**Background**

People who travel light want to film from the air without carrying a case. They also want to stay in the weight class under 250 g, where flying rules are easiest. The product is a folding camera quadcopter for them. The maker moulds plastic parts and assembles small electronics.

**Goals**

- Take-off mass: 249 g with battery.
- Folded: no more than 160 x 110 x 70 mm, not counting the propeller blades.
- Each arm folds and opens by hand, without tools, with no more than 2 N at the motor, and stays open or folded by itself.
- Typical flight: 23 minutes, at an average draw of 51 W.
- Rotor speed: 10,000 rpm at most, for noise.
- 48-megapixel camera with a steady picture. It looks from 60° up to straight down, and stays level while the aircraft rolls 40° or yaws 25° either way.
- It senses obstacles ahead, and sees above and below.
- The battery is changed by hand. A full charge takes two and a half hours at most.

**Constraints**

- 500,000 a year.
- Cost to build: €160 at most, without the remote control.
- An open arm withstands a 10 N push at its motor, against its stop.
- Outdoor use in dry weather, -10 to 40 °C.
- It takes a USB-C plug with an overmould of up to 12.35 x 6.5 mm, and a microSD card of 15 x 11 x 1 mm.
- The maker's presses do not reliably fill plastic walls thinner than 0.85 mm.
- Final assembly is by hand. Every internal connector must be plugged in where the worker can see and reach it.

The designer's answer:

**What the weight class and the pocket ask**

At 249 g each rotor lifts 0.249 x 9.81 / 4 = 0.61 N in hover. The hard load on the structure is not flight but the 10 N push at a motor. The folded size rules the layout, because four arms, four motors and a battery must share 160 x 110 x 70 mm. Flight time fixes the battery: 51 W for 23 minutes is 19.5 Wh.

**Folding four arms past each other**

The arms are about as long as half the body, so a front and a rear arm overlap along each flank. The simple layout puts all four on upright pins at one height. The arms then lie side by side, and a second motor pad of 18.4 mm on each flank takes the width from 97 to about 134 mm. That is over the limit.

So they pass one above the other. The rear arms turn 132° forward on nearly upright pins and lie high on the flanks. The front arms turn 163° about a skewed axis, flip under, and lie low with their motors upside down. Thrust presses the open front arms onto their stops.

The price is that the rotors lean. The body flies about 16° nose-up, and the front shafts then stand 14° off vertical and the rear ones 9°. This loses 3% and 1% of their lift.

**Rotors sized by flight time and noise**

The blades span 152 mm. With 100 mm blades, hover power rises by 152/100, about half, and speed rises with the square of that ratio, from an estimated 5,400 to 12,500 rpm. Both targets rule them out.

I expect the aircraft to come out near 270 g, so I size for 0.66 N a rotor. Ideal power is 0.66^1.5 / √(2 x 1.2 x 0.0181) = 2.6 W. At 55% efficiency that is 4.7 W at the shaft, or 8.3 N mm at 5,400 rpm. The 1403 outrunner gives 12 N mm continuously and 17 N mm at its 5 A peak. It drives directly, on two 2 x 5 mm ball bearings. The peak doubles the thrust, at about 7,700 rpm. The blades swing on shoulder screws and are thrown straight by their own speed.

**Hinges that hold themselves open**

A friction hinge loosens with wear and never presses the arm home. Instead, a spring pushes a hardened cam with two 0.7 mm teeth into notches on the pin. At both ends of the fold the teeth stand 8.5° short of the notch bottom, so the spring keeps pressing the arm on its stop. Over the top the spring gives 28 N. On 30° ramps at 2.8 mm radius that is 28 x tan 30° x 2.8 = 45 N mm, and about 70 N mm with friction.

The 10 N push goes into the stops:

- **Front:** 10 x 65 = 650 N mm on a face 4.6 mm from the axis is 141 N. Over 4.2 x 1.8 mm that is 19 MPa.
- **Rear:** 10 x 70.5 = 705 N mm at 5.75 mm is 123 N. Over about 3 mm² that is 41 MPa.

Moist PA6-GF30 breaks at about 100 MPa at room temperature, so both faces hold. The bending at the root of the front housing's lug, also at 40 °C, is still to be worked out.

**A body built round the battery**

Two pouch cells of 9.76 Wh give the 19.5 Wh. Side by side they are 83 mm wide, and with folded arms on both flanks the aircraft passes 110 mm. Stacked, they are 41.6 mm wide and 16.2 mm high. They slide in from the rear through a tunnel, which is also the backbone of the frame. The battery's cap forms the tail's underside and carries two latches.

The motor board lies on the tunnel's roof, with the main board above it. The processor gives off 3 W. Its folded fins have 12 x 2 x 7 x 27 mm, about 45 cm². At 25 W/m²K they run 3 / (25 x 0.0045) = 27 K above the air that enters behind the camera and leaves at the tail.

**Steadying the camera**

Two axes would hold roll and tilt but not the 25° of yaw, so there are three. The pan motor hangs from the roof of the bay, a link carries the roll motor behind the camera, and a yoke carries the tilt axis. Each motor gives 2 N mm continuously. That would hold all 26 g of gimbal and camera even 7 mm off an axis (0.026 x 9.81 x 7 = 1.8 N mm).

Four silicone dampers hang the gimbal at about 45 Hz, half the rotor speed in hover. At that ratio about a third of the vibration passes.

**What is moulded, cast and bought**

The cost aim decides the arms and the gimbal's metal. Carbon tubes with bonded ends would save mass, but they add handwork at two million arms a year. The arms are moulded in PA6-GF30 as open channels with glued covers, with beam walls of 0.85 to 0.9 mm. Link and yoke are die cast, and only the motor and bearing seats are milled.

The shells are PC-ABS: mostly 1.3 mm in the frame, 1.0 mm in the nose and top cover, 0.9 mm in the belly. Hinge pins and cams are metal injection moulded, because their helical ramps would be slow to mill.

Cells, stators, magnet rotors, gimbal motors, bearings, the 48-megapixel module and the sensors are bought. Two LiDAR modules look ahead, one fisheye looks up, and a fisheye and an infrared sensor look down.

**Wires through moving joints**

Three 0.7 mm wires run through each hinge to its motor. In the front roots a loop of slack takes up the fold. At the rear the wires wind on and off a groove in the knuckle, with a bow of slack in the body. The leads of the camera and of the roll and tilt motors pass through hollow motor shafts, with rubber grommets at the mouths.

**Putting it together and opening it again**

The arms are finished first, with motors, wires and hinge units. They are screwed to the frame, and then the motor board, main board and heat sink go in from above. The gimbal follows on its liner, then the nose. All sockets of the main board are on top, so leads are plugged in with both covers lying beside the frame. Top cover, belly, blades and battery close the job.

For service, the belly comes off after two screws and a firm pull, with the battery out. Its sensor leads end on the main board, so the top cover must come off too before it is free. Arm covers and motor caps are glued, so a failed motor usually means a new arm.

**Check against the brief**

- **Mass, 249 g:** missed. The estimate is about 270 g. The walls, from 0.85 mm in the arms to 1.3 mm in the long frame, are about as thin as they fill, so the next savings must come from fewer pieces or lighter bought parts. About 21 g must come out before release, plus whatever larger cells and their longer case add: a mass budget has to be worked out piece by piece, starting with the motors, the gimbal and the 5 g satellite antenna, and it may cost thrust, steadiness or reception.
- **Folded size:** met, at about 143 x 97 x 63 mm without blades; the blade screws add about 3 mm of height. A longer battery can take up to 17 mm more length.
- **Folding force:** about 70 / 65 = 1.1 N by estimate; to be tested. The cam holds the arm at both ends of its fold.
- **Flight, 23 minutes:** missed by estimate; the real draw is to be tested. 19.5 Wh / 51 W is 23 minutes with nothing in reserve, and the extra 20 g costs power: up to 51 x (270 / 249)^1.5 = 58 W, which leaves about 20 minutes. Before release the cells must hold more, with enough left to land on, and how much is to be worked out; the present ones fill their case but for the room to swell, so case and tail must grow with them. Each further watt-hour adds about 3 g of cell and lengthens the charge. The model still has the 19.5 Wh cells with the case and tail that fit them, and none of the mass savings yet.
- **Rotor speed:** to be tested; about 7,700 rpm at peak torque by estimate.
- **Camera:** 48 megapixels and the angles are met. It tilts 67° up and 126° down from the body, which is 83° and 110° in hover, with 49° of roll and 30° of pan each way. The steadiness, and whether the nose enters the picture in the steepest view up, are to be tested.
- **Sensing ahead, above and below:** above and below met, by fisheyes that see 200°. Ahead, the 60° high view of the LiDAR modules reaches 30 - 16 = 14° below level in hover; what they detect through the dark windows is to be tested, and the windows' material or the modules' angle changed if it falls short.
- **Battery change:** met; two latches, about 4 N each by estimate.
- **Charging:** to be tested. 5 V at 2 A is 10 W, about 2.2 hours with losses by estimate. That is slow, and the last part at constant voltage comes on top; cells of more than about 22 Wh would pass two and a half hours even without it. As the cells must grow, the charger must draw more than 2 A, up to the 3 A that the socket takes. The model doesn't have this yet.
- **10 N push:** the stops' faces hold by calculation; the front lug's root is to be worked out, and thickened if too weak; the glued arm covers and the hinge screws' seats are to be tested.
- **-10 to 40 °C:** to be tested, above all the processor on the ground without airflow.
- **Dry weather:** motors and air ways are unsealed, so rain is excluded.
- **USB-C and microSD:** met at the openings; the sockets on the board are not drawn. The recess is 12.8 x 6.9 mm, and the card slot leaves room for a fingernail.
- **Wall limit:** met in the main walls, which are drawn at 0.85 mm or more; thin local edges are to be tested.
- **Visible connectors:** met, as long as the leads of the motor, satellite and gyro boards are plugged in before these boards are covered.
- **Cost, €160:** not costed. Parts, tooling and handwork must be priced before release.
- **Volume:** the main forms come from moulds, dies and presses that suit 500,000 a year.

design.py (build123d, millimetres) builds the pieces and their assembly, and ends with product, the parts list, where each made piece names the folder of its shop programs. Its other words: bodies: what moves as one, the first standing still; joins: how the copies of a body hold; joints: a tree, each at 0 in the pose drawn; stops: copies that meet at the end of a range; followers: pushed along until they touch; springs: their two ends; cables: drawn only; order: each copy with the way it comes from, and how far; show: about six seconds of the product at work; limbs: a latch, tab or flap that bends as part of its piece; yearly: how many are made in a year; spec: the ratings, loads, sizes and flows of such a product; drives: what moves each axis; tools: tool points with their payload; balances: it walks, flies, swims or balances; tolerances: datums, sizes and fits that matter, by piece. Part 1 of 3:

FILE: design.py
"""Folding 249 g camera quadcopter. Body sizes: x across, y aft, z up from the belly. The aircraft's left is +x."""

import math
from functools import cache

from build123d import *


SIDES = (1, -1)
UP, DOWN, AFT, FORE, OUT, IN = (0, 0, 1), (0, 0, -1), (0, 1, 0), (0, -1, 0), (1, 0, 0), (-1, 0, 0)
WALL, MID_WALL, STOUT_WALL, FRAME_WALL, SKIN, ARM_WALL = 1.0, 1.1, 1.2, 1.3, 0.9, 0.85  # as thin as the moulds fill
GAP, BOND, DRAFT = 0.1, 0.03, 1.0
SHUT_OFF, CORNER = 3.5, 0.6  # lean of edges where the halves of a mould shut on each other, and radius of inside corners
GATE_FLAT, GATE_ROOM = 0.12, 0.45  # they sink the stub of a gate, in steel and in plastic, below a face that fits
NOSE_UP, STAND_Z = 16.3, 16.68  # it stands on its two legs and the battery's feet
BOSS_D, PILOT_D, CLEAR_D, HEAD_ROOM = 3.8, 1.4, 1.9, 3.6  # for thread-forming screws of 1.7

# Hull: y, bottom, top, half width of the flank, half width at the top seam, radius of the bilge
HULL = [(-70.6, 37.3, 43.3, 11, 11.5, 2), (-70.1, 35.8, 44.2, 16, 16.8, 3), (-68.3, 34.3, 45.7, 20.5, 21.7, 4), (-65.5, 33.4, 47.4, 23.5, 24.6, 4.5),
        (-58, 32.6, 50.2, 25.9, 27.3, 5), (-51, 31, 52.3, 26.4, 28.6, 5), (-47.8, 27.5, 53.1, 26.4, 29, 5), (-46.4, 21, 53.5, 26.2, 29.1, 5),
        (-45, 12, 53.8, 25.9, 29.2, 5), (-42.5, 5, 54.3, 25.7, 29.2, 5), (-37, 1, 55.2, 25.6, 29.2, 5), (-29, 0, 56.3, 25.5, 28.8, 5),
        (-12, 0, 58.2, 25.4, 27, 5), (10, 0, 59.2, 25.8, 27.1, 5), (39, 0, 57.6, 26.3, 27.4, 5), (50, 0.7, 56.4, 25.7, 26.9, 5),
        (58, 4, 55, 24.6, 25.9, 5), (64, 11.5, 53.3, 23.3, 24.6, 5), (67, 21, 51.5, 21.6, 22.8, 4.5), (68, 29, 49.5, 19.5, 20.5, 4)]
TAIL_Y = HULL[-1][0]
SEAM_Z, SEAM_RISE = 43.6, 0.02  # top seam at y = 0, and its slope
CHEEK_Z, NOSE_END = 26, -37
BELLY_Z, BELLY_END, CHIN_Z = 3.9, 29.8, 7
# Gimbal bay: z, and the half outline from its back to its front
BAY = [(-1, [(12.6, -27.8), (23, -39.5), (27, -47), (25, -59), (14.4, -66.6)]), (CHIN_Z, [(12.6, -29.9), (22.3, -40.3), (26, -47), (24, -58.6), (14.2, -66.3)]),
       (13, [(12.4, -30.1), (21.6, -40.6), (25, -46.5), (23, -58.2), (14, -66)]), (20, [(12.2, -30.3), (20.3, -40.3), (22.6, -46.5), (21, -57.7), (13.7, -65.8)]),
       (37, [(11.8, -30.8), (19.4, -40.2), (21, -46.5), (19.4, -57.2), (13, -65.1)])]
BAY_TOP = BAY[-1][0]  # the rim of the bay is left sharp
CHIN_WINDOW, CHIN_WINDOW_Z = (8, 3.2), 3.4
INLET_HALF, INLET_TOP = 5.8, 24  # the cooling air comes in behind the gimbal
EYE, EYE_TURN, EYE_TIP = (18.2, -69.7, 40.7), 11, 8
EYE_RIM = [(-9.2, -0.4), (-4.5, 4.4), (2.4, 7), (6.6, 5.8), (6.9, 0), (6, -5.8), (-1, -6.6), (-6.2, -5.6)]
EYE_GLASS = [(-7, -0.3), (-3.2, 3), (2, 5), (5.4, 4.4), (5.6, 0), (5, -4.2), (-0.6, -4.5), (-4.5, -3.9)]
EYE_CORNER = [(8.2, -75), (8.2, -70.6), (16, -65), (22, -63.6), (32, -63.6), (32, -75)]
FISHEYE_D, BELLY_EYE, TOP_EYE = 11.6, (0, -16.3, -0.7), (0, -30, 56.4)
INFRARED, INFRARED_SIZE = (10.3, -18), (3.4, 5.2)
FIN_X = 17.4
FIN = [(-16, -1.2, 1.2, 0.15, 0.85), (-12, -2.6, 2.6, -0.6, 2.2), (-6, -3.3, 3.3, -2.2, 3.8), (-1.5, -3, 3, -3.4, 5), (0.5, -2.2, 2.2, -3.2, 4.8), (2.5, -0.9, 0.9, 0.2, 1.4)]
FOOT_X, FOOT_Y, FOOT_Z = 20.3, 52, -1.8
NOSE_SCREW, BELLY_SCREW, SHOULDER_SCREW = (23.2, -56.3), (24.1, -33.4), (29.8, -38.2, 18.4)

# Inside the body
BATTERY_Y, DECK_Z, DECK_FRONT, SLIDE_DRAFT = 40, 26.45, -1.5, 0.6
PACK_X, PACK_Z, PACK_FRONT, PACK_CHAMFER = 22.4, (4.9, 25.1), -1, 1.5
PACK_DRAFT, PACK_FLANGE, PACK_LAP, LEAD_IN_Y = 0.55, BATTERY_Y + 1.2, 4, 28
CELL = (41.6, 52, 8.1)  # the case leaves 1.5 over the two: they may swell by 9 %
LATCH_Z, LATCH_Y, LATCH_ROOT, LATCH_BEND = (12, 19), (34, 36.5), 56, 3.4
HOOK_Y, HOOK_Z = (16, 20), 10
BELLY_TAB_X, BELLY_TAB, NOSE_FLANGE_X = 7.5, (4, 3), 26.3  # they carry the gates, clear of the frame
TAIL_SCREW, TAIL_SCREW_Z = (21.6, 57.5), 43.5
LINER_SCREW, LINER_SEAT, LINER_TOP = (9.8, -27), BAY_TOP - 1.4, 43.2
COVER_RIBS = ((-46, 26.2), (LINER_SCREW[1], 25.7), (2, 24.1), (28, 24.4))  # y, and the x where each ends in a finger
BOARD_T = 0.8
ESC_BOARD, ESC_Z, ESC_SCREWS = (-23, 23, -25, 14), 29.8, [(-12, 2), (12, 2)]
BOARD_RESTS = [(-17, 4.2), (17, 4.2)]
MAIN_BOARD, MAIN_Z, MAIN_SCREWS = (-18.5, 18.5, -9, 66), 36, [(x, y) for x in (-15.5, 15.5) for y in (17.5, 45.5)]
GNSS_BOARD, GNSS_Z, GNSS_SCREWS = (-11.3, 11.3, 4, 57.5), 47.2, [(-8.3, 47.5), (8.3, 47.5), (8.3, 7.2)]
GYRO_BOARD, GYRO_AT = (-3.1, 3.1, -6.3, 6.3), (-9.6, -1.5)
PACK_BOARD, PACK_BOARD_Y = (-20.5, 20.5, -7.8, 7.8), 3.2
PACK_MID = sum(PACK_Z) / 2
PLUG, PLUG_Y, CONTACT_Z = (15, 5), -4.4, PACK_MID + 4
CHIP_Y, CHIP_SIZE = 31.5, (12, 1.2)
SINK_T, SINK_MARGIN, DIMPLE_D = 0.5, 5, 4
FIN_T, FIN_PITCH, FIN_H, FIN_COUNT, FIN_L = 0.15, 2, 7, 12, 27
PATCH_Y, BUTTON_Y, USB_X, CARD_X = 34, 52.5, -10.6, 4.4
USB_Z, USB_RECESS, USB_FLOOR = MAIN_Z + BOARD_T + 1.7, (12.8, 6.9), TAIL_Y - 0.5
BRIDGE_X, PHASE_PITCH, PHASE_Y = {(1, True): 16.5, (-1, True): -16.5, (1, False): 5.5, (-1, False): -5.5}, 2.6, -23
ESC_SOCKET, GNSS_SOCKET, GYRO_SOCKET, CELL_TABS = (0, 8.5), (0, 7.2), (0, 3.1), (-17, 0, 17)
SOCKETS = {"motor board": (0, -4.2), "infrared": (15.6, 9.2), "satellite": (-15.6, 9.2), "left antenna": (15.4, -5.6), "right antenna": (-15.4, -5.6),
           "pan": (0, 3), "roll": (6.4, 3), "tilt": (-6.4, 3), "left lidar": (13.4, 3), "right lidar": (-13.4, 3),
           "camera": (0, 8.8), "top fisheye": (9.6, 8.8), "belly fisheye": (-9.6, 8.8), "left lamp": (15.3, 54.4), "right lamp": (-15.3, 54.4)}  # all on top of the main board

# Hinge cam and spring
PIN_D, PIN_FLATS, CAM_D, CAM_T, CAM_BORE = 4, 3, 7, 1.2, 7.3
KEY_R, KEY_W = 4.3, 1.8  # the cam slides on two keys at its rim
TOOTH_H, TOOTH_FLAT, RAMP, RAMP_R, OVER_CENTRE = 0.7, 8, 30, 2.8, 8.5  # hardened steel on both sides, in lithium grease
SPRING_WIRE, SPRING_OUTER, SPRING_COILS, SPRING_L, SPRING_FREE = 0.8, 6.8, 2, 5, 7.4  # 23 N as fitted, 28 over the top: it takes about 70 N mm to fold an arm

# Front hinge: x along its axis, z parallel to the motor shaft
FRONT_JOINT, FRONT_SKEW, FRONT_ROLL, FRONT_FOLD = (31.6, -29.7, 14), 32.5, 25, 163  # folded, the legs let the battery's cap pass
SHOULDER_Z, SHOULDER_ROOM = FRONT_JOINT[2], -40.4
SHOULDER = [(-17, -6.6, 16, -13, 15), (-12, -8.6, 16.6, -13.3, 14.6), (-7, -9.9, 14.9, -12.8, 12.6), (-3, -10, 12, -11, 10.7), (-0.2, -9.8, 9.8, -9.8, 9.8)]
ROOT = [(0.2, -9, 9, -9, 9), (3, -9, 8.8, -8.7, 8.8), (7, -8.7, 7.6, -7, 8.1), (11, -7.8, 5.6, -4.6, 7), (14, -7, 3, -2, 5.8), (16, -6, -0.4, 0.4, 4.4)]
FRONT_SPRING_SEAT, ROOT_SCREW, ROOT_SEAT, RIB_HALF = -3.1, 3.4, -6.9, 2.6
FRONT_MOTOR = (49.4, -63.9, 11.3)
FRONT_BEAM_START, FRONT_BEAM_TURN = (9.3, -2.7, 0), -58.3
FRONT_BEAM = [(-1, -6, 6, -3.4, 6.8), (6, -7.5, 7.5, -2.7, 8.6), (30, -7, 7, 2.4, 12.4), (55, -6.3, 6.4, 7.7, 16.1), (62, -5.8, 7, 10.1, 16.8), (69, -5.8, 9.7, 11.8, 16.8)]
COVER_START, FRONT_COVER = -9.4, 60
FRONT_FORKS = ((20, 5.5), (37, 8.7), (54, 11.8))  # along the beam, and the height of its middle
LEG_TOP, LEG_FOOT, LEG_TURN = (5.4, -13.5, 5.2), (3, -21.2, -25.2), -66  # from the motor cap
LEG_WIDTH, LEG_DEPTH, COAX_X = 12.6, 5, 6

# Rear hinge: z along its axis and parallel to the motor shaft, zero under the lower ear
REAR_JOINT, REAR_LEAN, REAR_CANT, REAR_OPEN, REAR_FOLD = (32.6, 53, 28), 11, 7, 44, 132
EAR_PLATE, EAR_FLOOR, EAR_TOP, KNUCKLE_TOP, KNUCKLE_R, EAR_SCREW = 0.4, 1.5, 6.5, 16.7, 6.3, 7
KNUCKLE_Z, REAR_SPRING_SEAT = EAR_TOP + 0.3, KNUCKLE_TOP - 1.5
KNUCKLE_WASHER, KNUCKLE_HEAD = (2.2, 7, 0.5), (3.8, 2)  # ISO 4762 M2
LOWER_EAR = [(24.5, 40.3), (29.5, 40.8), (37, 44), (38.7, 51), (37, 61), (30, 64.6), (23, 62.6)]
LOWER_EAR_RIM = [(24, 30.7), (27.8, 33.8), (37.8, 42.6), (39.8, 50.5), (37.7, 61.4), (30.2, 65.1), (22.6, 63)]
EAR_WALL = [(22, 29.3), (27.75, 33.6), (27.75, 42), (27.25, 49), (26.6, 56), (25.7, 61.4), (24.9, 64), (22, 64)]  # the flank between the two ears
UPPER_EAR, UPPER_EAR_Z = [(21, 26.6), (28, 32.8), (37.2, 44.6), (39.4, 50.5), (37.5, 57.5), (27.5, 64.6), (19, 64.8)], 46.6
UPPER_EAR_TOP = UPPER_EAR_Z + 3.6
REAR_MOTOR = (70.5, 0, 28.4)
REAR_BEAM = [(9, -4.6, 7.2, 7.9, 15.7), (14, -4.9, 7.6, 9.4, 17.9), (36, -5.2, 7.1, 17.8, 25.6), (57, -5.2, 6.3, 26, 32.8), (63, -4.6, 5.4, 29.3, 33.9)]
REAR_BEAM_ROLL, REAR_COVER = -0.3, (11.5, 57.5)
WEB_Y, WEB_X = ((-2.6, -1.7), (4.1, 5)), ((11, 23), (36, 40), (53, 58))
BAND_Z, BAND_H, BAND_END = 12.4, 3.8, -92
GROOVE = ((4.5, -84), (4.7, -126), (5.5, -170))  # its floor, by radius and angle
LAMP_R, LAMP = 10.4, (4.2, 8.2)

# Motor pad, motor and blades, from the underside of the cap
PAD_R, PAD_H, PAD_PARTING, CAP_R, CAP_T, WEB_Z, SEAT_Z = 9.2, 5.7, 2.8, 8.1, 0.9, 2.3, 3.5
MOTOR_SCREW_R, BASE_D, BASE_TOP, TUBE_D, TUBE_Z, TUBE_TOP = 5.3, 13.8, 5.3, 6.4, 2.9, 9.9
SHAFT_D, PRESS, SHAFT_Z, BEARING, BEARING_Z = 2, 0.02, 1.9, (2, 5, 2.5), (TUBE_Z, 7.4)  # MR52ZZ
STATOR_SEAT_D, BASE_BORE, BEARING_SEAT, SEAT_LEAD = 7.2, 4.2, 5.02, 0.2
STATOR_D, STATOR_Z, TEETH, POLES = 14.5, (6.5, 9.7), 9, 12
CAN_D, CAN_BORE, CAN_Z, CAN_TOP, BELL_Z, BELL_TOP = 17.6, 16.8, 6, 11.4, 10.7, 12.7
SPIGOT_D, SPIGOT_Z, BELL_HUB_D = CAN_BORE - 0.02, 10.15, 3.1
WINDOW_R, WINDOW_W, WINDOW_HALF = 5.6, 3.4, 42
BLADE_PIVOT, HUB_D, HUB_H, PIVOT_D = 4.6, 6, 2.8, 3
BLADE_SEAT, BLADE_BOSS_D, BLADE_PLAY = BELL_TOP + 0.4, 4.6, 0.2
# Blade: radius, trailing edge, leading edge, height of the chord's middle, pitch angle, thickness
BLADE = [(5.4, -2.5, 2.3, 1.3, 5, 1.6), (10.5, -4.9, 3, 1.9, 14, 1.5), (16, -7.5, 3.4, 2.2, 19, 1.25), (23, -10, 3.8, 2.2, 19, 1.1), (31, -10.6, 4.2, 2.3, 16.5, 1),
         (42, -9.5, 4.1, 2.7, 14, 0.95), (54, -8, 3.7, 3.3, 12, 0.9), (66, -6.2, 3.1, 3.9, 10, 0.9), (74, -5, 2.7, 4.3, 9, 0.9), (76, -3.9, 2, 4.4, 9, 0.9)]  # edges and tip thick enough to fill
FRONT_ROTOR_TURN, REAR_ROTOR_TURN = 11.8, -87.5
BLADE_SWING = (-121.5, 138.7)  # until it meets the other blade's hub

# Gimbal
PAN_Y, TILT_Y, GIMBAL_Z = -51, -59.5, 11
PAN, ROLL, TILT = (-30, 30), (-49, 49), (-67, 126)  # tilt counts downward
CAMERA_FRONT, CAMERA_SEAM, HOOD_DEPTH = -11.5, 6, 4.2
CAMERA = [(CAMERA_FRONT, -10.5, 8.5, 8.3, 3.6), (-4, -13, 9.2, 9.4, 3.4), (CAMERA_SEAM, -14.4, 9.6, 10, 3.2)]  # y, x from and to, half height, corner
HOOD = [(7.5, 6.5, 1.2), (6.5, 5.5, 1.8), (6, 5, 2.4), (5.5, 4.5, 3), (5, 4, HOOD_DEPTH + 1)]  # half width, half height, depth
HOOD_SLOT = (0.5, 4.4)
CAMERA_SCREWS = [(-11.2, 6.9), (6.6, -7.1)]
DRUM_D, PIVOT_DRUM_D, CUP_D = 15.2, 10.6, 14.8
GROMMET_HOLE, GROMMET_L, SCREW_PAD = 5.2, 1.1, 0.3
GIMBAL_MOTOR_H, GIMBAL_ROTOR_D, GIMBAL_STATOR_D, GIMBAL_BORE, GIMBAL_SCREW_R = 6, 12.2, 12.6, 3, 4.2
BASE_T, ROLL_THREAD, ROLL_SCREW_L, ROLL_CLEAR_D = 2.4, (1.2, 0.25), 3, 1.4  # a gimbal motor's base, and the M1.2 thread in its rim
LEAD_HOLE, LEAD_IN = 3.2, 0.3  # the plugs of the leads, 2.2 x 1.2 across, go through lengthwise
PIVOT_L, PIVOT_BORE, PIVOT_FLANGE, PIVOT_BEARING = 4.3, 3, (5, 0.3), (4, 7, 2)  # MR74
PIVOT_SHANK = PIVOT_BEARING[0] - 0.02  # room for the adhesive
TILT_ROTOR_X, ROLL_ROTOR_Y, PAN_ROTOR_Z = 10.3, -42.5, 31.3
YOKE_LEFT, YOKE_RIGHT, YOKE_HALF, COVER_H = (13.3, 15.7), (-15, -18), 4.2, 2.4
LINK_HALF, LINK_BACK, LUG = 5.2, 18.2, 16
DAMPERS, DAMPER_TAIL = [(s * x, y) for s in SIDES for x, y in ((13, -55), (10, -39.5))], 3.8
GIMBAL_BASE_Z = PAN_ROTOR_Z + GIMBAL_MOTOR_H


def sin(angle):
    return math.sin(math.radians(angle))


def cos(angle):
    return math.cos(math.radians(angle))


def tan(angle):
    return math.tan(math.radians(angle))


def polar(r, angle):
    return r * cos(angle), r * sin(angle)


def point(place, *xyz):
    return (place * Pos(*xyz)).position


def way(place, *xyz):
    return point(place, *xyz) - place.position


def flipped(shape):
    return shape.mirror(Plane.YZ)


def both(*shapes):
    return [*shapes, *map(flipped, shapes)]


def whole(half):
    return [*half, *((-x, y) for x, y in reversed(half))]


def oblong(x0, x1, y0, y1):
    return [(x0, y0), (x1, y0), (x1, y1), (x0, y1)]


def block(x0, x1, y0, y1, z0, z1):
    return Solid.make_box(x1 - x0, y1 - y0, z1 - z0, Plane((x0, y0, z0)))


def peg(at, along, d, length, draft=DRAFT):
    """A boss or cored hole, d across at its start."""
    plane = Plane(Vector(at), z_dir=along)
    return Solid.make_cone(d / 2, d / 2 - length * tan(draft), length, plane) if draft else Solid.make_cylinder(d / 2, length, plane)


def grown(corners, by):
    """The polygon with each side moved outward."""
    p = [Vector(c) for c in corners]
    sense = math.copysign(1, sum(a.cross(b).Z for a, b in zip(p, p[1:] + p[:1])))
    out = [(b - a).normalized().cross(Vector(0, 0, sense)) for a, b in zip(p, p[1:] + p[:1])]
    return [tuple(c + (m + n) * (by / (1 + m.dot(n))))[:2] for c, m, n in zip(p, out[-1:] + out, out)]


def outline(corners, r=0.0):
    """A closed wire through corners that lie in one plane, rounded by r."""
    p = [Vector(c) for c in corners]
    if not r:
        return Wire.make_polygon(p)
    arcs = []
    for a, b, c in zip(p[-1:] + p, p, p[1:] + p[:1]):
        u, v = (a - b).normalized(), (c - b).normalized()
        half = u.get_angle(v) / 2
        back = min(r / tan(half), 0.47 * (a - b).length, 0.47 * (c - b).length)
        arcs.append((b + u * back, b + (u + v).normalized() * back * (1 - sin(half)) / cos(half), b + v * back))
    return Wire([e for a, b in zip(arcs, arcs[1:] + arcs[:1]) for e in (Edge.make_three_point_arc(*a), Edge.make_line(a[2], b[0]))])


def slab(corners, z0, z1, r=0.0, draft=DRAFT, at=Plane.XY):
    """The rounded polygon, drawn from z0 to z1 and narrowing by the draft."""
    less = abs(z1 - z0) * tan(draft)
    foot = outline([at.from_local_coords((*c, z0)) for c in corners], r)
    if not draft:
        return Solid.extrude(Face(foot), at.z_dir * (z1 - z0))
    return Solid.make_loft([foot, outline([at.from_local_coords((*c, z1)) for c in grown(corners, -less)], r and max(r - less, 0.1))], True)


def diamond(corners, z, down, up, r=0.0, draft=DRAFT, at=Plane.XY):
    """The rounded polygon, drafted both ways from a parting at z."""
    rims = [(z - down, down * tan(draft)), (z, 0), (z + up, up * tan(draft))]
    return Solid.make_loft([outline([at.from_local_coords((*c, h)) for c in grown(corners, -less)], r and max(r - less, 0.1)) for h, less in rims], True)


def about(x, y, w, h):
    return oblong(x - w / 2, x + w / 2, y - h / 2, y + h / 2)


def spun(profile, at=Plane.XY, start=0, angle=360):
    """The polygon of (radius, height), revolved about the plane's normal."""
    face = Face(Wire.make_polygon([at.from_local_coords((*polar(r, start), z)) for r, z in profile]))
    return Solid.revolve(face, angle, Axis(at.origin, at.z_dir))


def ring(d, bore, z0, z1, at=Plane.XY, start=0, angle=360):
    return spun(oblong(bore / 2, d / 2, z0, z1), at, start, angle)


def loop(poles):
    """A smooth closed curve inside its control polygon."""
    if len(poles) < 20:
        poles = [q for a, b, c in zip(poles[-1:] + poles, poles, poles[1:] + poles[:1]) for q in ((a + b * 6 + c) / 8, (b + c) / 2)]
    return Wire([Edge.make_bspline(poles, range(len(poles) + 1), 3, periodic=True)])


def eased(rows, count):
    """Rows at even steps, on curves that pass through the given ones and never overshoot them."""
    steps = [math.hypot(b[0] - a[0], max(abs(v - u) for u, v in zip(a[1:4], b[1:4]))) for a, b in zip(rows, rows[1:])]
    rates = [[(v - u) / h for u, v in zip(a, b)] for a, b, h in zip(rows, rows[1:], steps)]
    slopes = [rates[0], *([2 * p * q / (p + q) if p * q > 0 else 0 for p, q in zip(a, b)] for a, b in zip(rates, rates[1:])), rates[-1]]
    out = []
    for i in range(count):
        s, k = i * sum(steps) / (count - 1), 0
        while k < len(steps) - 1 and s > steps[k]:
            s, k = s - steps[k], k + 1
        t, h = s / steps[k], steps[k]
        out.append([(1 + 2 * t) * (1 - t) ** 2 * a + t * (1 - t) ** 2 * h * p + t * t * (3 - 2 * t) * b + t * t * (t - 1) * h * q
                    for a, b, p, q in zip(rows[k], rows[k + 1], slopes[k], slopes[k + 1])])
    return out


def sculpt(net, axis, wall, placed, ends=(1, 1)):
    """A smooth solid through sections of control points along axis. With a wall: the room inside, whose ends move in by ends x wall."""
    axis, rings = Vector(axis), []
    for i, row in enumerate(net):
        middle, poles = sum(row, Vector()) / len(row), []
        for j, p in enumerate(row):
            across = (row[(j + 1) % len(row)] - p).normalized() + (p - row[j - 1]).normalized()
            out = across.cross(net[min(i + 1, len(net) - 1)][j] - net[max(i - 1, 0)][j]).normalized()
            out *= math.copysign(wall, across.cross(axis).dot(p - middle))
            if i in (0, len(net) - 1):
                out -= axis * (out.dot(axis) + (ends[0] if i == 0 else -ends[1]) * wall)
            poles.append(placed(p - out))
        rings.append(loop(poles))
    return Solid.make_loft(rings)


def tube(rows, wall=0.0, full=0.41, roll=0.0, ends=(1, 1), at=Location()):
    """A limb along x through rows (x, y0, y1, z0, z1). full: 0.41 an ellipse, 0.7 nearly square; roll lifts the +y edge."""
    unit, net = [(1, full), (full, 1), (-full, 1), (-1, full), (-1, -full), (-full, -1), (full, -1), (1, -full)], []
    for x, y0, y1, z0, z1 in eased(rows, 12):
        a, b = (y1 - y0) * 12 / (23 + full), (z1 - z0) * 12 / (23 + full)
        net.append([Vector(x, (y0 + y1) / 2 + a * u, (z0 + z1) / 2 + b * v + roll * a * u) for u, v in unit])
    return sculpt(net, (1, 0, 0), wall * 1.11, lambda p: point(at, *p), ends)


def cut(*shapes):
    add(list(shapes), mode=Mode.SUBTRACT)


def keep(shape):
    add(shape, mode=Mode.INTERSECT)


def common(a, b):
    return Part(a.intersect(b).solids())


def cove(part, edges, r=CORNER, count=24):
    """A strip that rounds the inside corner along a run of the part's edges. It reaches a little into both walls."""
    run, sections = Wire(edges), []
    walls = {edge: [face for face in part.faces() if edge in face.edges()] for edge in edges}
    for k in range(count):
        p, ahead = run @ (k / (count - 1)), run % (k / (count - 1))
        a, b = (face.normal_at(p) for face in walls[edges.sort_by_distance(p)[0]])
        a, b = (a, b) if a.cross(b).dot(ahead) > 0 else (b, a)
        out = (a + b) / (1 + a.dot(b))
        middle = p + out * 0.94 * r
        arc = [middle - way.normalized() * r for way in (a, out, b)]
        sections.append(Wire([Edge.make_three_point_arc(*arc), *Wire.make_polygon([arc[2], p - out * 0.25, arc[0]], close=False).edges()]))
    return Solid.make_loft(sections)


def seam_z(y):
    return SEAM_Z + SEAM_RISE * y


def deck_z(y):
    """The roof of the battery's tunnel."""
    return DECK_Z + (y - BATTERY_Y) * tan(SLIDE_DRAFT)


def floor_z(y):
    return PACK_Z[0] + (BATTERY_Y - y) * tan(SLIDE_DRAFT) - 0.2


STAND = Pos(0, 0, STAND_Z) * Rot(-NOSE_UP, 0, 0)
SIDE_VIEW = Plane.YZ  # outlines in (y, z), drawn along x
FRONT_VIEW = Plane.XZ  # outlines in (x, z), drawn forward


def level_hinge(side=1):
    return Pos(side * FRONT_JOINT[0], *FRONT_JOINT[1:]) * Rot(0, 0, side * FRONT_SKEW)


def front_hinge(side=1):
    return level_hinge(side) * Rot(FRONT_ROLL, 0, 0)


def rear_hinge(side=1):
    return Pos(side * REAR_JOINT[0], *REAR_JOINT[1:]) * Rot(REAR_LEAN, side * REAR_CANT, 0)


def rear_arm_place(side=1):
    return rear_hinge(side) * Rot(0, 0, side * REAR_OPEN)


def motor_place(side, front):
    x, y, z = FRONT_MOTOR if front else REAR_MOTOR
    return (front_hinge(side) if front else rear_arm_place(side)) * Pos(side * x, y, z)


def eye_place(side=1):
    """x across the window, y up, z out of it."""
    return Pos(side * EYE[0], *EYE[1:]) * Rot(0, 0, side * EYE_TURN) * Rot(90 + EYE_TIP, 0, 0)


# ---------------------------------------------------------------- The skin of the body

def hull_section(y, z0, z1, low, wide, r):
    seam = seam_z(y)
    rise, crown, lip = seam - z0 - r, z1 - seam, min(2.5, 0.3 * (z1 - seam), 0.2 * (seam - z0 - r))
    flank = [(low + (wide - low) * f, z0 + r + (rise - lip) * t) for t, f in ((0, 0), (0.2, 0.12), (0.45, 0.3), (0.75, 0.72))]
    half = [(0.4 * low, z0), (low - 1.5 * r, z0 + 0.02 * r), (low - 0.75 * r, z0 + 0.06 * r), (low - 0.12 * r, z0 + 0.35 * r), *flank,
            (wide - 0.04 * lip, seam - lip), (wide + 0.03 * lip, seam), (wide - 0.04 * lip, seam + lip), (wide - 0.08 * crown, seam + 0.52 * crown),
            (0.83 * wide, seam + 0.84 * crown), (0.45 * wide, z1 - 0.02 * crown)]
    return [Vector(x, y, z) for x, z in [(0, z0), *half, (0, z1 + 0.01 * crown), *((-x, z) for x, z in reversed(half))]]


@cache
def hull(wall=0.0):
    drafted = lambda p: p - Vector(0, max(p.Y - 63, 0) * (p.Z - 29) / 320 + max(-66 - p.Y, 0) * (p.Z - 42) / 120, 0)  # both ends lean forward
    return sculpt([hull_section(*row) for row in eased(HULL, 46)], (0, 1, 0), wall * 1.03, drafted)


@cache
def shoulder(wall=0.0):
    return tube(SHOULDER, wall, ends=(1, -0.3), at=level_hinge())


@cache
def bay(wall=0.0):
    rows = [(z + (0 if wall or z < BAY_TOP else 0.3), grown(whole(half), wall)) for z, half in BAY]
    return Solid.make_loft([outline([(x, y, z) for x, y in corners], 5 + wall) for z, corners in rows], True)


def behind(y):
    return slab(oblong(0, 60, y, 0), 0, 40)


@cache
def skin(wall=0.0):
    """The body's outside, or with a wall the room in it."""
    with BuildPart() as body:
        add(hull(wall))
        add(both(shoulder(wall)))
        cut(bay(wall))
    return body.part


def frame_room():
    with BuildPart() as room:
        add(hull(FRAME_WALL))
        add(both(common(shoulder(STOUT_WALL), behind(SHOULDER_ROOM))))
        cut(bay(FRAME_WALL))
    return room.part


@cache
def shell(wall=WALL):
    with BuildPart() as body:
        add(skin())
        cut(skin(wall))
    return body.part


def over_seam(lift=0.0):
    return slab([(-90, seam_z(-90) + lift), (90, seam_z(90) + lift), (90, 90), (-90, 90)], -70, 70, draft=0, at=SIDE_VIEW)


@cache
def belly_zone():
    with BuildPart() as zone:
        with BuildSketch(SIDE_VIEW):
            Polygon((-60, -10), (BELLY_END - 0.3, -10), (BELLY_END, 0.5), (BELLY_END - 4.5, BELLY_Z), (-18.5, BELLY_Z), (-22.5, SHOULDER_Z), (-60, SHOULDER_Z), align=None)
        extrude(amount=60, both=True)
        cut(slab(whole([(12.6, CHIN_Z + 0.2), (24.4, SHOULDER_Z + 0.2)]), 24, 61, draft=0, at=FRONT_VIEW))
    return zone.part


def nose_zone(gap=0.0):
    # In the bay's wall the seam leans further
    top, foot = NOSE_END - 0.3 - gap, NOSE_END - 0.3 - gap - (BAY_TOP + 2 - CHEEK_Z) * tan(SHUT_OFF)
    in_bay = across([(foot, CHEEK_Z - 1), (NOSE_END + 1, CHEEK_Z - 1), (NOSE_END + 1, BAY_TOP + 1), (top, BAY_TOP + 1)], 22)
    return across([(-90, CHEEK_Z), (NOSE_END - 0.4 - gap, CHEEK_Z), (NOSE_END - gap, 60), (-90, 60)], 60).cut(in_bay)


def battery_zone(gap=0.0):
    return slab([(BATTERY_Y + gap - 0.4, -10), (90, -10), (90, deck_z(90) - gap), (BATTERY_Y + gap + 0.1, deck_z(BATTERY_Y + 0.1) - gap)], -60, 60, draft=0, at=SIDE_VIEW)


def eye_corner():
    return slab(EYE_CORNER, 30, 52)


def eye_prism(poles, rows, along=None):
    """The outline of an eye, lofted through rows of (depth behind its face, scale)."""
    along = Vector(along) if along else way(eye_place(), *DOWN)
    return Solid.make_loft([loop([point(eye_place(), x * s, y * s, 0) + along * depth for x, y in poles]) for depth, s in rows], len(rows) < 3)


def ear_rim(corners, height, r):
    """The outline, seen from above, in the plane of a rear hinge at that height."""
    o, n = point(rear_hinge(), 0, 0, height), way(rear_hinge(), *UP)
    return outline([(x, y, o.Z - (n.X * (x - o.X) + n.Y * (y - o.Y)) / n.Z) for x, y in corners], r)


def lower_ear(wall=0.0):
    """The cup under a rear arm, or with a wall its hollow."""
    return Solid.make_loft([ear_rim(grown(corners, -wall), height, 6 - wall) for corners, height in ((LOWER_EAR, EAR_FLOOR * bool(wall)), (LOWER_EAR_RIM, EAR_TOP + wall / 4))], True)


def ear_plate():
    """The raised field round the two screws."""
    return Solid.make_loft([ear_rim(grown(LOWER_EAR, -less), height, 6 - less) for less, height in ((0.9, -EAR_PLATE), (0.6, 0.2))], True)


def upper_ear(wall=0.0):
    rows = [(UPPER_EAR_Z - 3 * bool(wall), 0.1 * bool(wall)), (UPPER_EAR_Z + 2.4 - wall / 2, -0.25), (UPPER_EAR_TOP - wall, -1.5)]
    ear = Solid.make_loft([outline([(x, y, z) for x, y in grown(UPPER_EAR, by - wall)], 6 + by - wall) for z, by in rows], True)
    return ear.fillet(CORNER, ear.edges().group_by(Axis.Z)[2]) if wall == WALL else ear


# ---------------------------------------------------------------- The skin of the arms and blades

FRONT_BEAM_AT = Pos(*FRONT_BEAM_START) * Rot(0, 0, FRONT_BEAM_TURN)
FRONT_PAD = Plane(FRONT_MOTOR)
REAR_PAD = Plane(REAR_MOTOR)
LEG_LENGTH = (Vector(LEG_FOOT) - Vector(LEG_TOP)).length
LEG_DOWN = (Vector(LEG_FOOT) - Vector(LEG_TOP)).normalized()
LEG_OUT = Vector(*polar(1, LEG_TURN))
LEG = Plane(Vector(FRONT_MOTOR) + Vector(LEG_TOP), x_dir=LEG_DOWN, z_dir=LEG_OUT - LEG_DOWN * LEG_OUT.dot(LEG_DOWN))  # x down the leg, z outward
LEG_OUTLINE = [(-0.2, -5.6), (LEG_LENGTH + 0.8, -LEG_WIDTH / 2), (LEG_LENGTH - 0.4, LEG_WIDTH / 2), (1.4, 5.6)]


@cache
def front_beam(wall=0.0):
    return tube(FRONT_BEAM, wall, 0.5, at=FRONT_BEAM_AT)


@cache
def front_channel(wall):
    """The room in a front beam, which widens toward its cover."""
    return tube([(s, y0 - 6, y1, z0, z1) for s, y0, y1, z0, z1 in FRONT_BEAM], wall, at=FRONT_BEAM_AT)


@cache
def front_root(wall=0.0):
    return tube(ROOT[:-2] if wall else ROOT, wall, ends=(-0.5, 1))


@cache
def rear_beam(wall=0.0):
    return tube(REAR_BEAM, wall, 0.52, REAR_BEAM_ROLL)


def pad(at):
    """The round seat of a motor."""
    return spun([(0, 0), (PAD_R - 0.7, 0), (PAD_R - 0.08, 0.6), (PAD_R, PAD_PARTING), (PAD_R - 0.06, PAD_H), (0, PAD_H)], at, 90)


def leg():
    with BuildPart() as part:
        add(slab(LEG_OUTLINE, -LEG_DEPTH / 2, LEG_DEPTH / 2, 1.8, 4, LEG))
        fillet(part.faces().sort_by(Axis(LEG.origin, LEG.z_dir))[-1].edges(), 0.7)
    return part.part


def leg_bridge():
    along, across = Vector(*polar(1, LEG_TURN)), Vector(*polar(1, LEG_TURN + 90))
    corners = [tuple(along * u + across * v)[:2] for u, v in ((2.5, -8.2), (13.2, -4.9), (13.2, 5.1), (2.5, 8.2))]
    return slab(corners, PAD_H - 1, 0.4, 0, 2, FRONT_PAD)


def lamp_bracket():
    return slab([(3, -8.1), (14, -5.3), (14, 5.3), (3, 8.1)], PAD_H - 1.2, 0.2, 1, 3, REAR_PAD)


def blade_section(r, back, front, z, pitch, thick):
    chord, middle = front - back, (front + back) / 2
    shape = [(0.52, 0.2), (0.4, 0.55), (0.1, 0.54), (-0.2, 0.5), (-0.44, 0.48), (-0.52, 0.3)]
    poles = [*shape, *((u, -v) for u, v in reversed(shape))]
    return [Vector(r - BLADE_PIVOT, middle + u * chord, z + u * chord * tan(pitch) + 0.05 * chord * (0.27 - u * u) * 4 + v * thick / cos(pitch)) for u, v in poles]


@cache
def blade_skin():
    return Solid.make_loft([loop(blade_section(*row)) for row in eased(BLADE, 24)])


def camera_skin(wall=0.0):
    f = bool(wall) * HOOD_DEPTH / (CAMERA[1][0] - CAMERA_FRONT)
    rows = [[a + (b - a) * f for a, b in zip(*CAMERA[:2])], CAMERA[1], (CAMERA_SEAM + 0.1 * bool(wall), *CAMERA[2][1:])]
    return Solid.make_loft([outline([(x, y, z) for x, z in oblong(x0 + wall, x1 - wall, wall - h, h - wall)], r - wall) for y, x0, x1, h, r in rows], True)


# ---------------------------------------------------------------- Body shells

def boss(x, y, z0, z1, d=BOSS_D):
    """A post that is d across at its free end z1."""
    return peg((x, y, z1), (0, 0, z0 - z1), d, abs(z1 - z0), -DRAFT)


def pilot(x, y, z, along, depth=5.2):
    return peg((x, y, z), along, PILOT_D, depth, SLIDE_DRAFT * (depth > 4 * PILOT_D))


def mouth_ring():
    # The ledge behind the flange of a front hinge; toward the flank it ends blunt, where the wall still holds it
    ledge = common(level_hinge() * spun([(7.9, -1.65), (12, -1.35), (12, -3), (7.9, -2.65)], Plane.YZ), shoulder(WALL / 2))
    return common(ledge, slab(oblong(26.2, 50, -50, 0), 30, 0, draft=-DRAFT)).cut(level_hinge() * block(-5, 0, 0, 13, -5.6, 5.6))


def latch_window():
    return slab(oblong(LATCH_Y[0] - 1.4, LATCH_Y[1] + 0.15, LATCH_Z[0] + 0.4, LATCH_Z[1] - 0.4), 28, 24.6, 0.4, at=SIDE_VIEW)


WIRE_WINDOW = [point(rear_hinge(), -6.8, y, BAND_Z) for y in (-6, 3.4)]  # long enough for the wires to run straight in, open and folded


def tunnel_rails():
    # Guides of the battery and the catch of the belly's hooks, which taper toward the tail
    run = dict(z0=-DECK_FRONT, draft=SLIDE_DRAFT, at=FRONT_VIEW)
    return [slab(oblong(PACK_X - 0.1, 27, 20.4, 22.2), z1=1 - BATTERY_Y, **run), slab(oblong(13.9, 15.7, PACK_Z[1] - 0.1, DECK_Z + 0.4), z1=1 - BATTERY_Y, **run),
            slab(oblong(23.65, 27, HOOK_Z - 1.3, HOOK_Z + 0.15), z1=-HOOK_Y[1] - 2, **run)]


def tunnel_ramps():
    # Ribs that lead from the sill up to the floor
    side = across([(BELLY_END - 6, BELLY_Z), (BELLY_END - 6, floor_z(BELLY_END) - 0.03), (BATTERY_Y - 1, floor_z(BELLY_END) - 0.2), (BATTERY_Y - 1, 0.6), (BELLY_END - 2, 0.6)])
    return [common(side, slab(about(x, 3, 1.6, 10), 7 - BELLY_END, -BATTERY_Y, draft=SLIDE_DRAFT, at=FRONT_VIEW)) for x in (-15, 0, 15)]


def tunnel_mouth():
    """It opens at 20 degrees all round, and cuts the ramps and rails to a funnel."""
    return slab(oblong(0.3 - PACK_X, PACK_X - 0.3, PACK_Z[0] + 0.1, PACK_Z[1] - 0.3), -LEAD_IN_Y, -BATTERY_Y - 1, draft=-20, at=FRONT_VIEW)


def plug_cradle():
    # An angle from the floor to the motor board, which takes the battery's push on the plug
    x, y = PLUG[0] / 2, PLUG_Y - PLUG[1] / 2
    angle = [(x - 0.03, PACK_FRONT - 0.1), (x - 0.03, y + 0.08), (x - 1.9, y + 0.08), (x - 1.9, y - 1.65), (x + 1.7, y - 1.65), (x + 1.7, PACK_FRONT - 0.1)]
    return slab(angle, BELLY_Z, ESC_Z, draft=0.52).fuse(slab(oblong(x + 0.15, x + 1.5, PACK_FRONT - 1, 4), deck_z(0) + 0.3, ESC_Z - 0.4, draft=0.6))


def across(corners, half=30):
    """An outline in (y, z), drawn from side to side."""
    return slab(corners, -half, half, draft=0, at=SIDE_VIEW)


def ear_wall(z):
    """It is widest at z, and drafted toward the top seam."""
    return slab(grown(EAR_WALL, abs(z - seam_z(50)) * tan(0.7)), z, seam_z(50) + math.copysign(2, seam_z(50) - z), 0, 0.7)


def liner_column():
    """A liner's lug and the room under it, which widens downward and runs into the air inlet."""
    (x, y), spread = LINER_SCREW, BAY_TOP * tan(SHUT_OFF)
    rims = ((BAY_TOP, x - 2.1, 0), (0, 0.5, spread))
    return Solid.make_loft([outline([(*c, z) for c in oblong(x0, x + 2.1 + more, y - 5, y + 1.7 + more)], 1.2) for z, x0, more in rims], True)


def liner_lug():
    # A ledge on the bay's back wall, through which liner and top cover are screwed to the frame
    y, foot = LINER_SCREW[1], CHIN_Z + 0.2
    side = across([(y - 6, foot), (y - 1.9, foot), (y - 1.65, LINER_SEAT), (y + 3, LINER_SEAT), (y + 3, BAY_TOP + 1), (y - 6, BAY_TOP + 1)])
    return common(side, liner_column()).cut(bay(WALL / 2))


def air_inlet():
    return slab(oblong(-INLET_HALF, INLET_HALF, -31.5, -28.2), CHIN_Z - 1, INLET_TOP)


def tail_ports():
    # USB-C (USB Type-C receptacle, 8.94 x 3.26), microSD with room for a fingernail, and air outlets under the main board and behind the fins
    top = MAIN_Z + BOARD_T
    ports = [(USB_X, USB_Z, 9.6, 4.1, 0.8), (CARD_X - 0.9, top + 0.4, 14.2, 3.2, 0.4), *((x, MAIN_Z - 4, 5.6, 4, 0.8) for x in range(-14, 15, 7)), *((x, top + 5.95, 5.6, 1.9, 0.8) for x in range(-14, 15, 7))]
    return [slab(about(x, z, w, h), -TAIL_Y - 0.5, -TAIL_Y + 2, r, at=FRONT_VIEW) for x, z, w, h, r in ports]


def usb_recess():
    # It takes the overmould of a USB Type-C plug (12.35 x 6.5 at most), so that the plug goes fully home
    return slab(about(USB_X, USB_Z, *USB_RECESS), -TAIL_Y - 0.5, -USB_FLOOR, CORNER, at=FRONT_VIEW)


def sill_notch(more=0.0):
    # It takes the tab at the belly's rear edge
    return slab(oblong(BELLY_TAB_X - BELLY_TAB[0] / 2 - 0.3 - more, BELLY_TAB_X + BELLY_TAB[0] / 2 + 0.3 + more, BELLY_END - 3, BELLY_END + 0.02 + more), 0.4, 1.55 if more else 2)


def over_ear(height):
    return slab(about(0, 0, 80, 80), height, 30, draft=0, at=Plane(rear_hinge()))


@cache
def make_frame():
    with BuildPart() as frame:
        add(skin())
        cut(frame_room())
        deck = across([(y, deck_z(y) + h) for y, h in ((DECK_FRONT, 0), (70, 0), (70, FRAME_WALL), (DECK_FRONT, FRAME_WALL))])
        floor = across([(DECK_FRONT, BELLY_Z - 0.3), (BELLY_END - 5, BELLY_Z - 0.3), (BELLY_END - 5, floor_z(BELLY_END - 5)), (DECK_FRONT, floor_z(DECK_FRONT))])
        sill, tail = across([(26, -1), (42, -1), (42, 1.35), (26, 1.6)]), across([(TAIL_Y - 1.85, DECK_Z + 0.8), (70, DECK_Z + 0.8), (70, 46), (TAIL_Y - 1.6, 46)])
        guides = [rib.cut(tunnel_mouth()) for rib in (*both(*tunnel_rails()), *tunnel_ramps())]
        add(common(deck.fuse(tail, floor, sill, *guides), hull(WALL / 2)))
        wall = ear_wall(25)
        add(both(lower_ear().fuse(ear_plate()).cut(lower_ear(WALL).cut(wall)).fuse(common(wall, over_ear(EAR_TOP - 0.2))).cut(hull(WALL / 2))))
        add(both(mouth_ring(), liner_lug()))
        x, y, z = SHOULDER_SCREW
        add(both(common(slab(oblong(x - 3, x + 3, y - 6, y + 0.2), z + 8, z - 2.7), shoulder(WALL / 2))))
        cut(over_seam(), belly_zone(), nose_zone(), battery_zone(), air_inlet())
        add(slab(oblong(-24.2, 24.2, DECK_FRONT + 0.1, BELLY_END - 5.1), BELLY_Z + 0.1, floor_z(BELLY_END - 5) - FRAME_WALL))
        add(both(plug_cradle()))
        # Posts of the boards and of the top cover
        add([boss(x, y, deck_z(y) + 0.5, z, BOSS_D - 0.3) for z, screws in ((ESC_Z, ESC_SCREWS), (MAIN_Z, MAIN_SCREWS)) for x, y in screws])
        # Two pins locate the motor board, and bear the main board where its plugs are pressed in
        add([post for x, y in BOARD_RESTS for post in (boss(x, y, deck_z(y) + 0.5, ESC_Z, 3), peg((x, y, MAIN_Z), DOWN, CLEAR_D - 0.35, MAIN_Z - ESC_Z, -SLIDE_DRAFT))])
        add(both(common(slab(about(TAIL_SCREW[0] + 2, TAIL_SCREW[1], 9.2, 5.2), TAIL_SCREW_Z + WALL, DECK_Z + 0.7, 2.4, -DRAFT), hull(WALL / 2))))
        cut(*[pilot(x, y, ESC_Z, DOWN, 4.6) for x, y in ESC_SCREWS], *[pilot(x, y, MAIN_Z, DOWN, 8.5) for x, y in MAIN_SCREWS])
        cut(*both(peg((*LINER_SCREW, LINER_SEAT), UP, CLEAR_D, 2, 0), peg((*TAIL_SCREW, TAIL_SCREW_Z), DOWN, HEAD_ROOM - 0.2, 20, -DRAFT), peg((*TAIL_SCREW, TAIL_SCREW_Z), UP, CLEAR_D, 2, 0)))
        # Lattice of the deck and the floor
        cut(*[slab(about(side * x, y, width, length), DECK_Z + 1.8, DECK_Z - 0.8, 1.5) for side in SIDES for x, width in ((6.8, 11), (21, 5.6)) for y, length in ((12.5, 13), (29.5, 16))])
        cut(*both(slab(about(6.8, 51.5, 11, 23), DECK_Z + 1.8, DECK_Z - 0.8, 1.5)), slab(about(0, DECK_FRONT, 13, 8), DECK_Z + 1.8, DECK_Z - 0.8, 1))
        cut(*[slab(about(side * x, 11.8, width, 19.6), BELLY_Z - 0.5, PACK_Z[0] + 0.5, 1.5) for side in SIDES for x, width in ((7.5, 12), (18.5, 4))])
        cut(*both(slab(oblong(22, 24.55, HOOK_Y[0] - 0.4, HOOK_Y[1] + 0.4), BELLY_Z - 0.5, PACK_Z[0] + 0.5)))
        # Hinge seats
        cut(*both(peg((x, y - WALL, z), FORE, HEAD_ROOM - 0.2, 6, -DRAFT), peg((x, y + 1, z), FORE, CLEAR_D, 3, 0)))
        sunk = [spun([(0, -1), (2.3, -1), (2.3, 0.1), (1.2, 1.2), (1.05, 2.2), (0, 2.2)], Plane(rear_hinge() * Pos(0, s * EAR_SCREW, -EAR_PLATE))) for s in SIDES]
        cut(*both(*sunk, peg(point(rear_hinge(), 0, 0, 0.8) - Vector(0, 0, 2.2), UP, 5.4, 4)))
        cut(*both(latch_window(), slab(oblong(24.4, 29, WIRE_WINDOW[0].Y, WIRE_WINDOW[1].Y), 46, WIRE_WINDOW[0].Z - 2)))
        cut(*tail_ports(), usb_recess(), sill_notch())
    return frame.part


def fin():
    return tube(FIN, at=Pos(FIN_X, 0, 0) * Rot(0, 0, 90))


def belly_hook():
    # Its holding face slopes at 45 degrees, so a firm pull frees the cover once the battery is out
    inner, outer = PACK_X + 0.3, 23.7
    side = [(inner - 0.15, 0), (25.3, 0), (25.3, BELLY_Z), (outer + 0.07, BELLY_Z), (outer, HOOK_Z - 0.18), (outer + 0.7, HOOK_Z + 0.52), (outer + 0.7, HOOK_Z + 0.8), (outer, HOOK_Z + 2.3), (inner, HOOK_Z + 2.3)]
    hook = common(slab(side, 0, -30, draft=0, at=FRONT_VIEW), slab(oblong(20, 30, *HOOK_Y), -1, 13))
    return common(hook, hull(WALL / 2))

def chin_plane():
    """On the chin's face, z out of it."""
    (z0, half0), (z1, half1) = BAY[:2]
    lean = (half1[0][1] - half0[0][1]) / (z1 - z0)
    return Plane((0, half0[0][1] + lean * (CHIN_WINDOW_Z - z0), CHIN_WINDOW_Z), x_dir=OUT, z_dir=(0, -1, lean))


def chin_opening(less=0.0):
    return slab(grown(about(0, CHIN_WINDOW_Z, *CHIN_WINDOW), -less), 31, 26.5, 1.1 - less, 0, FRONT_VIEW)


HOUSING_FOOT = 4.6  # height of the face on which the belly is screwed to a front hinge


@cache
def make_belly_cover():
    with BuildPart() as cover:
        add(shell(SKIN))
        low = cover.edges().filter_by(lambda edge: all(SKIN / 2 < end.Z < BELLY_Z for end in edge.vertices()))
        add(cove(cover.part, low.filter_by_position(Axis.Y, SHOULDER_ROOM + 1, BAY[0][1][0][1] + SKIN)))  # behind the chin
        add(both(mouth_ring(), common(boss(*BELLY_SCREW, 0, HOUSING_FOOT, 5.4), skin(WALL / 2))))
        keep(belly_zone())
        add(both(common(fin(), block(0, 30, -20, 5, -5, WALL / 2))))
        cut(*both(slab(about(FIN_X, -3.4, 3.2, 6), 1.4, -1, 1.4, 10)))
        add(both(belly_hook()))
        add(slab(about(BELLY_TAB_X, BELLY_END - 0.65, BELLY_TAB[0], 1.1), 0.45, BELLY_TAB[1], 0.3))
        # Collars of the fisheye and the infrared sensor
        add(spun([(0, BELLY_EYE[2]), (6.7, BELLY_EYE[2]), (7.4, -0.25), (8.6, 0.2), (6.9, 0.8), (6.8, 3), (0, 3)], Plane((*BELLY_EYE[:2], 0))))
        add(slab(about(*INFRARED, *(v + 2.2 for v in INFRARED_SIZE)), 0.5, 2.2, 2))
        cut(peg((*BELLY_EYE[:2], 4), DOWN, FISHEYE_D + 0.1, 6, 0.6), slab(about(*INFRARED, *INFRARED_SIZE), -0.5, 3, 1.4))
        cut(*both(peg((*BELLY_SCREW, HOUSING_FOOT - WALL), DOWN, HEAD_ROOM - 0.2, 5, -DRAFT), peg((*BELLY_SCREW, 2), UP, CLEAR_D, 3, 0)))
        cut(chin_opening())
    return cover.part


@cache
def make_chin_window():
    with BuildPart() as window:
        with BuildSketch(chin_plane()):
            Rectangle(*(v + 4 for v in CHIN_WINDOW))
        extrude(amount=-1.2)
        keep(chin_opening(BOND))
    return window.part


EYE_SEAT, EYE_PANE = 1.9, 1.3


def nose_flange(less=0.0):
    # It stiffens the rear edge of a cheek
    return slab(oblong(NOSE_FLANGE_X + less, 32, NOSE_END - 1.3 + less, NOSE_END + 3), SEAM_Z, CHEEK_Z - 1, draft=-SHUT_OFF)


@cache
def make_nose():
    with BuildPart() as nose:
        add(shell())
        add(both(common(nose_flange(), hull(WALL / 2))))
        keep(nose_zone(GAP).cut(over_seam()))
        corner = common(hull().fuse(eye_prism(EYE_RIM, [(0, 0.98), (0.5, 1.04), (4, 1.1), (9, 1.06)])), eye_corner()).cut(bay())
        add(both(corner))
        add(both(common(slab(about(*NOSE_SCREW, 12, 5.4), BAY_TOP, 30, 0, -DRAFT), skin(WALL / 2))))
        cut(*both(eye_prism(EYE_GLASS, [(-1, 1.04), (EYE_SEAT, 1)], AFT), eye_bore()))
        cut(*both(peg((*NOSE_SCREW, BAY_TOP - WALL), DOWN, HEAD_ROOM - 0.1, 7, -DRAFT), peg((*NOSE_SCREW, 33), UP, CLEAR_D, 5, 0)))
    return nose.part


LIDAR, LIDAR_AT = (6.4, 5.4, 3.4), (EYE[0] + 0.6, EYE[1] + EYE_SEAT + 1.2, EYE[2])  # its emitter and receiver, one behind each window


def eye_bore():
    return slab(about(*LIDAR_AT[::2], LIDAR[0] + 0.2, LIDAR[1] + 0.2), -EYE[1] - 0.2, -EYE[1] - 7, 1.5, 0.6, FRONT_VIEW)


@cache
def make_left_window():
    with BuildPart() as window:
        add(eye_prism(EYE_GLASS, [(EYE_SEAT - EYE_PANE, 0.985), (EYE_SEAT, 0.975)], AFT))
        cut(block(window.part.bounding_box().max.X - GATE_ROOM + GAP, 30, -75, -60, 30, 50))  # a flat for the gate
    return window.part


def make_right_window():
    return mirrored(make_left_window())


def mirrored(piece):
    with BuildPart() as other:
        add(flipped(piece))
    return other.part


BUTTON_D, BUTTON_Z, BUTTON_SQUEEZE = 6, 52.6, 0.25


def knuckle_socket():
    """The boss in an upper ear that holds the head of the hinge's screw, and its bore. The head leans, so the bore is a little oval."""
    (d, high), foot = KNUCKLE_HEAD, KNUCKLE_TOP + GAP + KNUCKLE_WASHER[2]
    middle, axis = point(rear_hinge(), 0, 0, foot + high / 2), way(rear_hinge(), *UP)
    lean = Plane((middle.X, middle.Y, 0), x_dir=(axis.X, axis.Y, 0), z_dir=UP)
    length, top = d * axis.Z + (high - 0.2) * math.hypot(axis.X, axis.Y) + 0.14, UPPER_EAR_Z + 3.1
    with BuildPart() as socket:
        add(common(boss(middle.X, middle.Y, top + 1, middle.Z - 2, d + 2.5), over_ear(foot + 0.25)))
        add(slab(oblong(25, middle.X, middle.Y - 0.62, middle.Y + 0.62), top + 1, UPPER_EAR_Z + 0.2))
        add(block(20, 45, 40, 60, UPPER_EAR_TOP - WALL + BOND, top + 2))
        fillet(socket.faces().filter_by(Plane.XY).sort_by(Axis.Z)[-2].inner_wires()[0].edges(), CORNER)
        keep(common(upper_ear(WALL / 2), block(26.5, 45, 40, 60, 40, 60)))
    bore = slab(about(0, 0, length, d + 0.12), middle.Z - 2.5, top - 0.6, d / 2 - 0.15, 0.5, lean)
    return socket.part, bore.fillet(CORNER / 2, bore.faces().sort_by(Axis.Z)[-1].edges())


def cover_fingers():
    # The ends of the cross ribs reach over the seam, and locate the cover in the frame and the nose
    return both(*[slab(oblong(x, 32, y - 0.72, y + 0.72), 60, seam_z(y) - 2.2, draft=0.55) for y, x in COVER_RIBS])


@cache
def make_top_cover():
    socket, bore = knuckle_socket()
    with BuildPart() as cover:
        add(shell())
        ribs = [slab(about(0, y, 52, 1.26), 60, 46, draft=0.55) for y, _ in COVER_RIBS] + [slab(oblong(x - 0.6, x + 0.6, COVER_RIBS[0][0], COVER_RIBS[-1][0]), 60, 48, draft=0.55) for x in (-LINER_SCREW[0], LINER_SCREW[0])]
        add(common(ribs[0].fuse(*ribs[1:]), hull(WALL / 2)).cut(Pos(0, 0, -1.5) * hull(WALL)))
        wall = ear_wall(UPPER_EAR_Z + 2.9)
        ear = upper_ear().cut(upper_ear(WALL).cut(wall))
        roof = ear.faces().filter_by(Plane.XY).group_by(Axis.Z)[1].sort_by(SortBy.AREA)[-1]
        root = roof.edges().filter_by(lambda edge: wall.distance_to(edge.center()) < GAP and edge.length > WALL)
        add(both(ear.fuse(cove(ear, root), common(wall, block(0, 40, 20, 70, 40, UPPER_EAR_Z + 0.2))).cut(hull(WALL / 2))))
        keep(over_seam(0.02))
        add([common(finger, hull(FRAME_WALL + GAP)).fuse(common(common(finger, hull(WALL / 2)), over_seam(0.3))) for finger in cover_fingers()])
        cut(*both(slab(grown(EYE_CORNER, 0.05), 30, 52)))
        posts = [*both(*[boss(*c, 58, z, BOSS_D - 0.3) for c, z in ((NOSE_SCREW, BAY_TOP + WALL), (LINER_SCREW, BAY_TOP + WALL), (TAIL_SCREW, TAIL_SCREW_Z + WALL))]),
                 *[boss(x, y, 60, GNSS_Z + BOARD_T, BOSS_D - 0.3) for x, y in GNSS_SCREWS], boss(*TOP_EYE[:2], 58, TOP_EYE[2] - 3.7, FISHEYE_D + 2), boss(0, BUTTON_Y, 58, BUTTON_Z, BUTTON_D + 2)]
        add([common(post, hull(WALL / 2)) for post in posts] + both(socket))
        cut(*both(pilot(*NOSE_SCREW, BAY_TOP + WALL, UP, 7), pilot(*LINER_SCREW, BAY_TOP + WALL, UP, 6.5), pilot(*TAIL_SCREW, TAIL_SCREW_Z + WALL, UP, 5.5), bore))
        cut(*[pilot(x, y, GNSS_Z + BOARD_T, UP) for x, y in GNSS_SCREWS])
        cut(peg((*TOP_EYE[:2], TOP_EYE[2] - 4.7), UP, FISHEYE_D + 0.1, 7, 0.6), peg((0, BUTTON_Y, BUTTON_Z - 1), UP, BUTTON_D + 0.1, 6, 0.6))
    return cover.part


@cache
def make_power_button():
    # A key on a thin web; the cover's boss squeezes its skirt onto the board, and its stem stands 0.35 over the switch
    key, skirt, foot = BUTTON_D / 2 - 0.15, 3.7, GNSS_Z + BOARD_T - BUTTON_Z - BUTTON_SQUEEZE
    with BuildPart() as button:
        with BuildSketch(Plane.XZ):
            Polygon((0, -2.15), (1, -2.15), (1.2, -0.8), (skirt, -0.8), (skirt + 0.05, foot), (skirt + 0.6, foot), (skirt + 0.7, -0.6), (skirt + 0.65, 0), (skirt - 0.1, 0),
                    (skirt - 0.1, -0.45), (key, -0.45), (key - 0.05, 3.2), (2.4, 3.5), (0, 3.6), align=None)
        revolve()
    return button.part


def liner_notches():
    # Cable ways and air inlet
    return [Pos(x, y) * Rot(0, 0, turn) * slab(about(0, 0, w, 5), BAY_TOP - 0.1, LINER_TOP - WALL - 0.2, 0, 4) for x, y, w, turn in ((0, -30.5, 13, 0), (16.4, -61.4, 5, 51), (-16.4, -61.4, 5, -51))]


@cache
def make_bay_liner():
    rim = whole(BAY[-1][1])
    with BuildPart() as liner:
        add(slab(grown(rim, MID_WALL), BAY_TOP, LINER_TOP, 5 + MID_WALL, 2))
        add(both(slab(about(NOSE_SCREW[0] - 1.1, NOSE_SCREW[1], 5.8, 4.4), BAY_TOP, BAY_TOP + WALL, 2), slab(about(LINER_SCREW[0], LINER_SCREW[1] - 1.2, 4.4, 6.4), BAY_TOP, BAY_TOP + WALL, 2)))
        cut(slab(rim, BAY_TOP - 0.1, LINER_TOP - WALL, 5, 2))
        cut(*liner_notches())
        with Locations(*[Pos(x, y, LINER_TOP - WALL) * Rot(180, 0, 0) for x, y in DAMPERS]):
            CounterSinkHole(1.25, 1.25 + LEAD_IN, 2, 90)
        with Locations(*[(s * x, y, BAY_TOP + WALL) for s in SIDES for x, y in (NOSE_SCREW, LINER_SCREW)]):
            Hole(CLEAR_D / 2, WALL)
    return liner.part
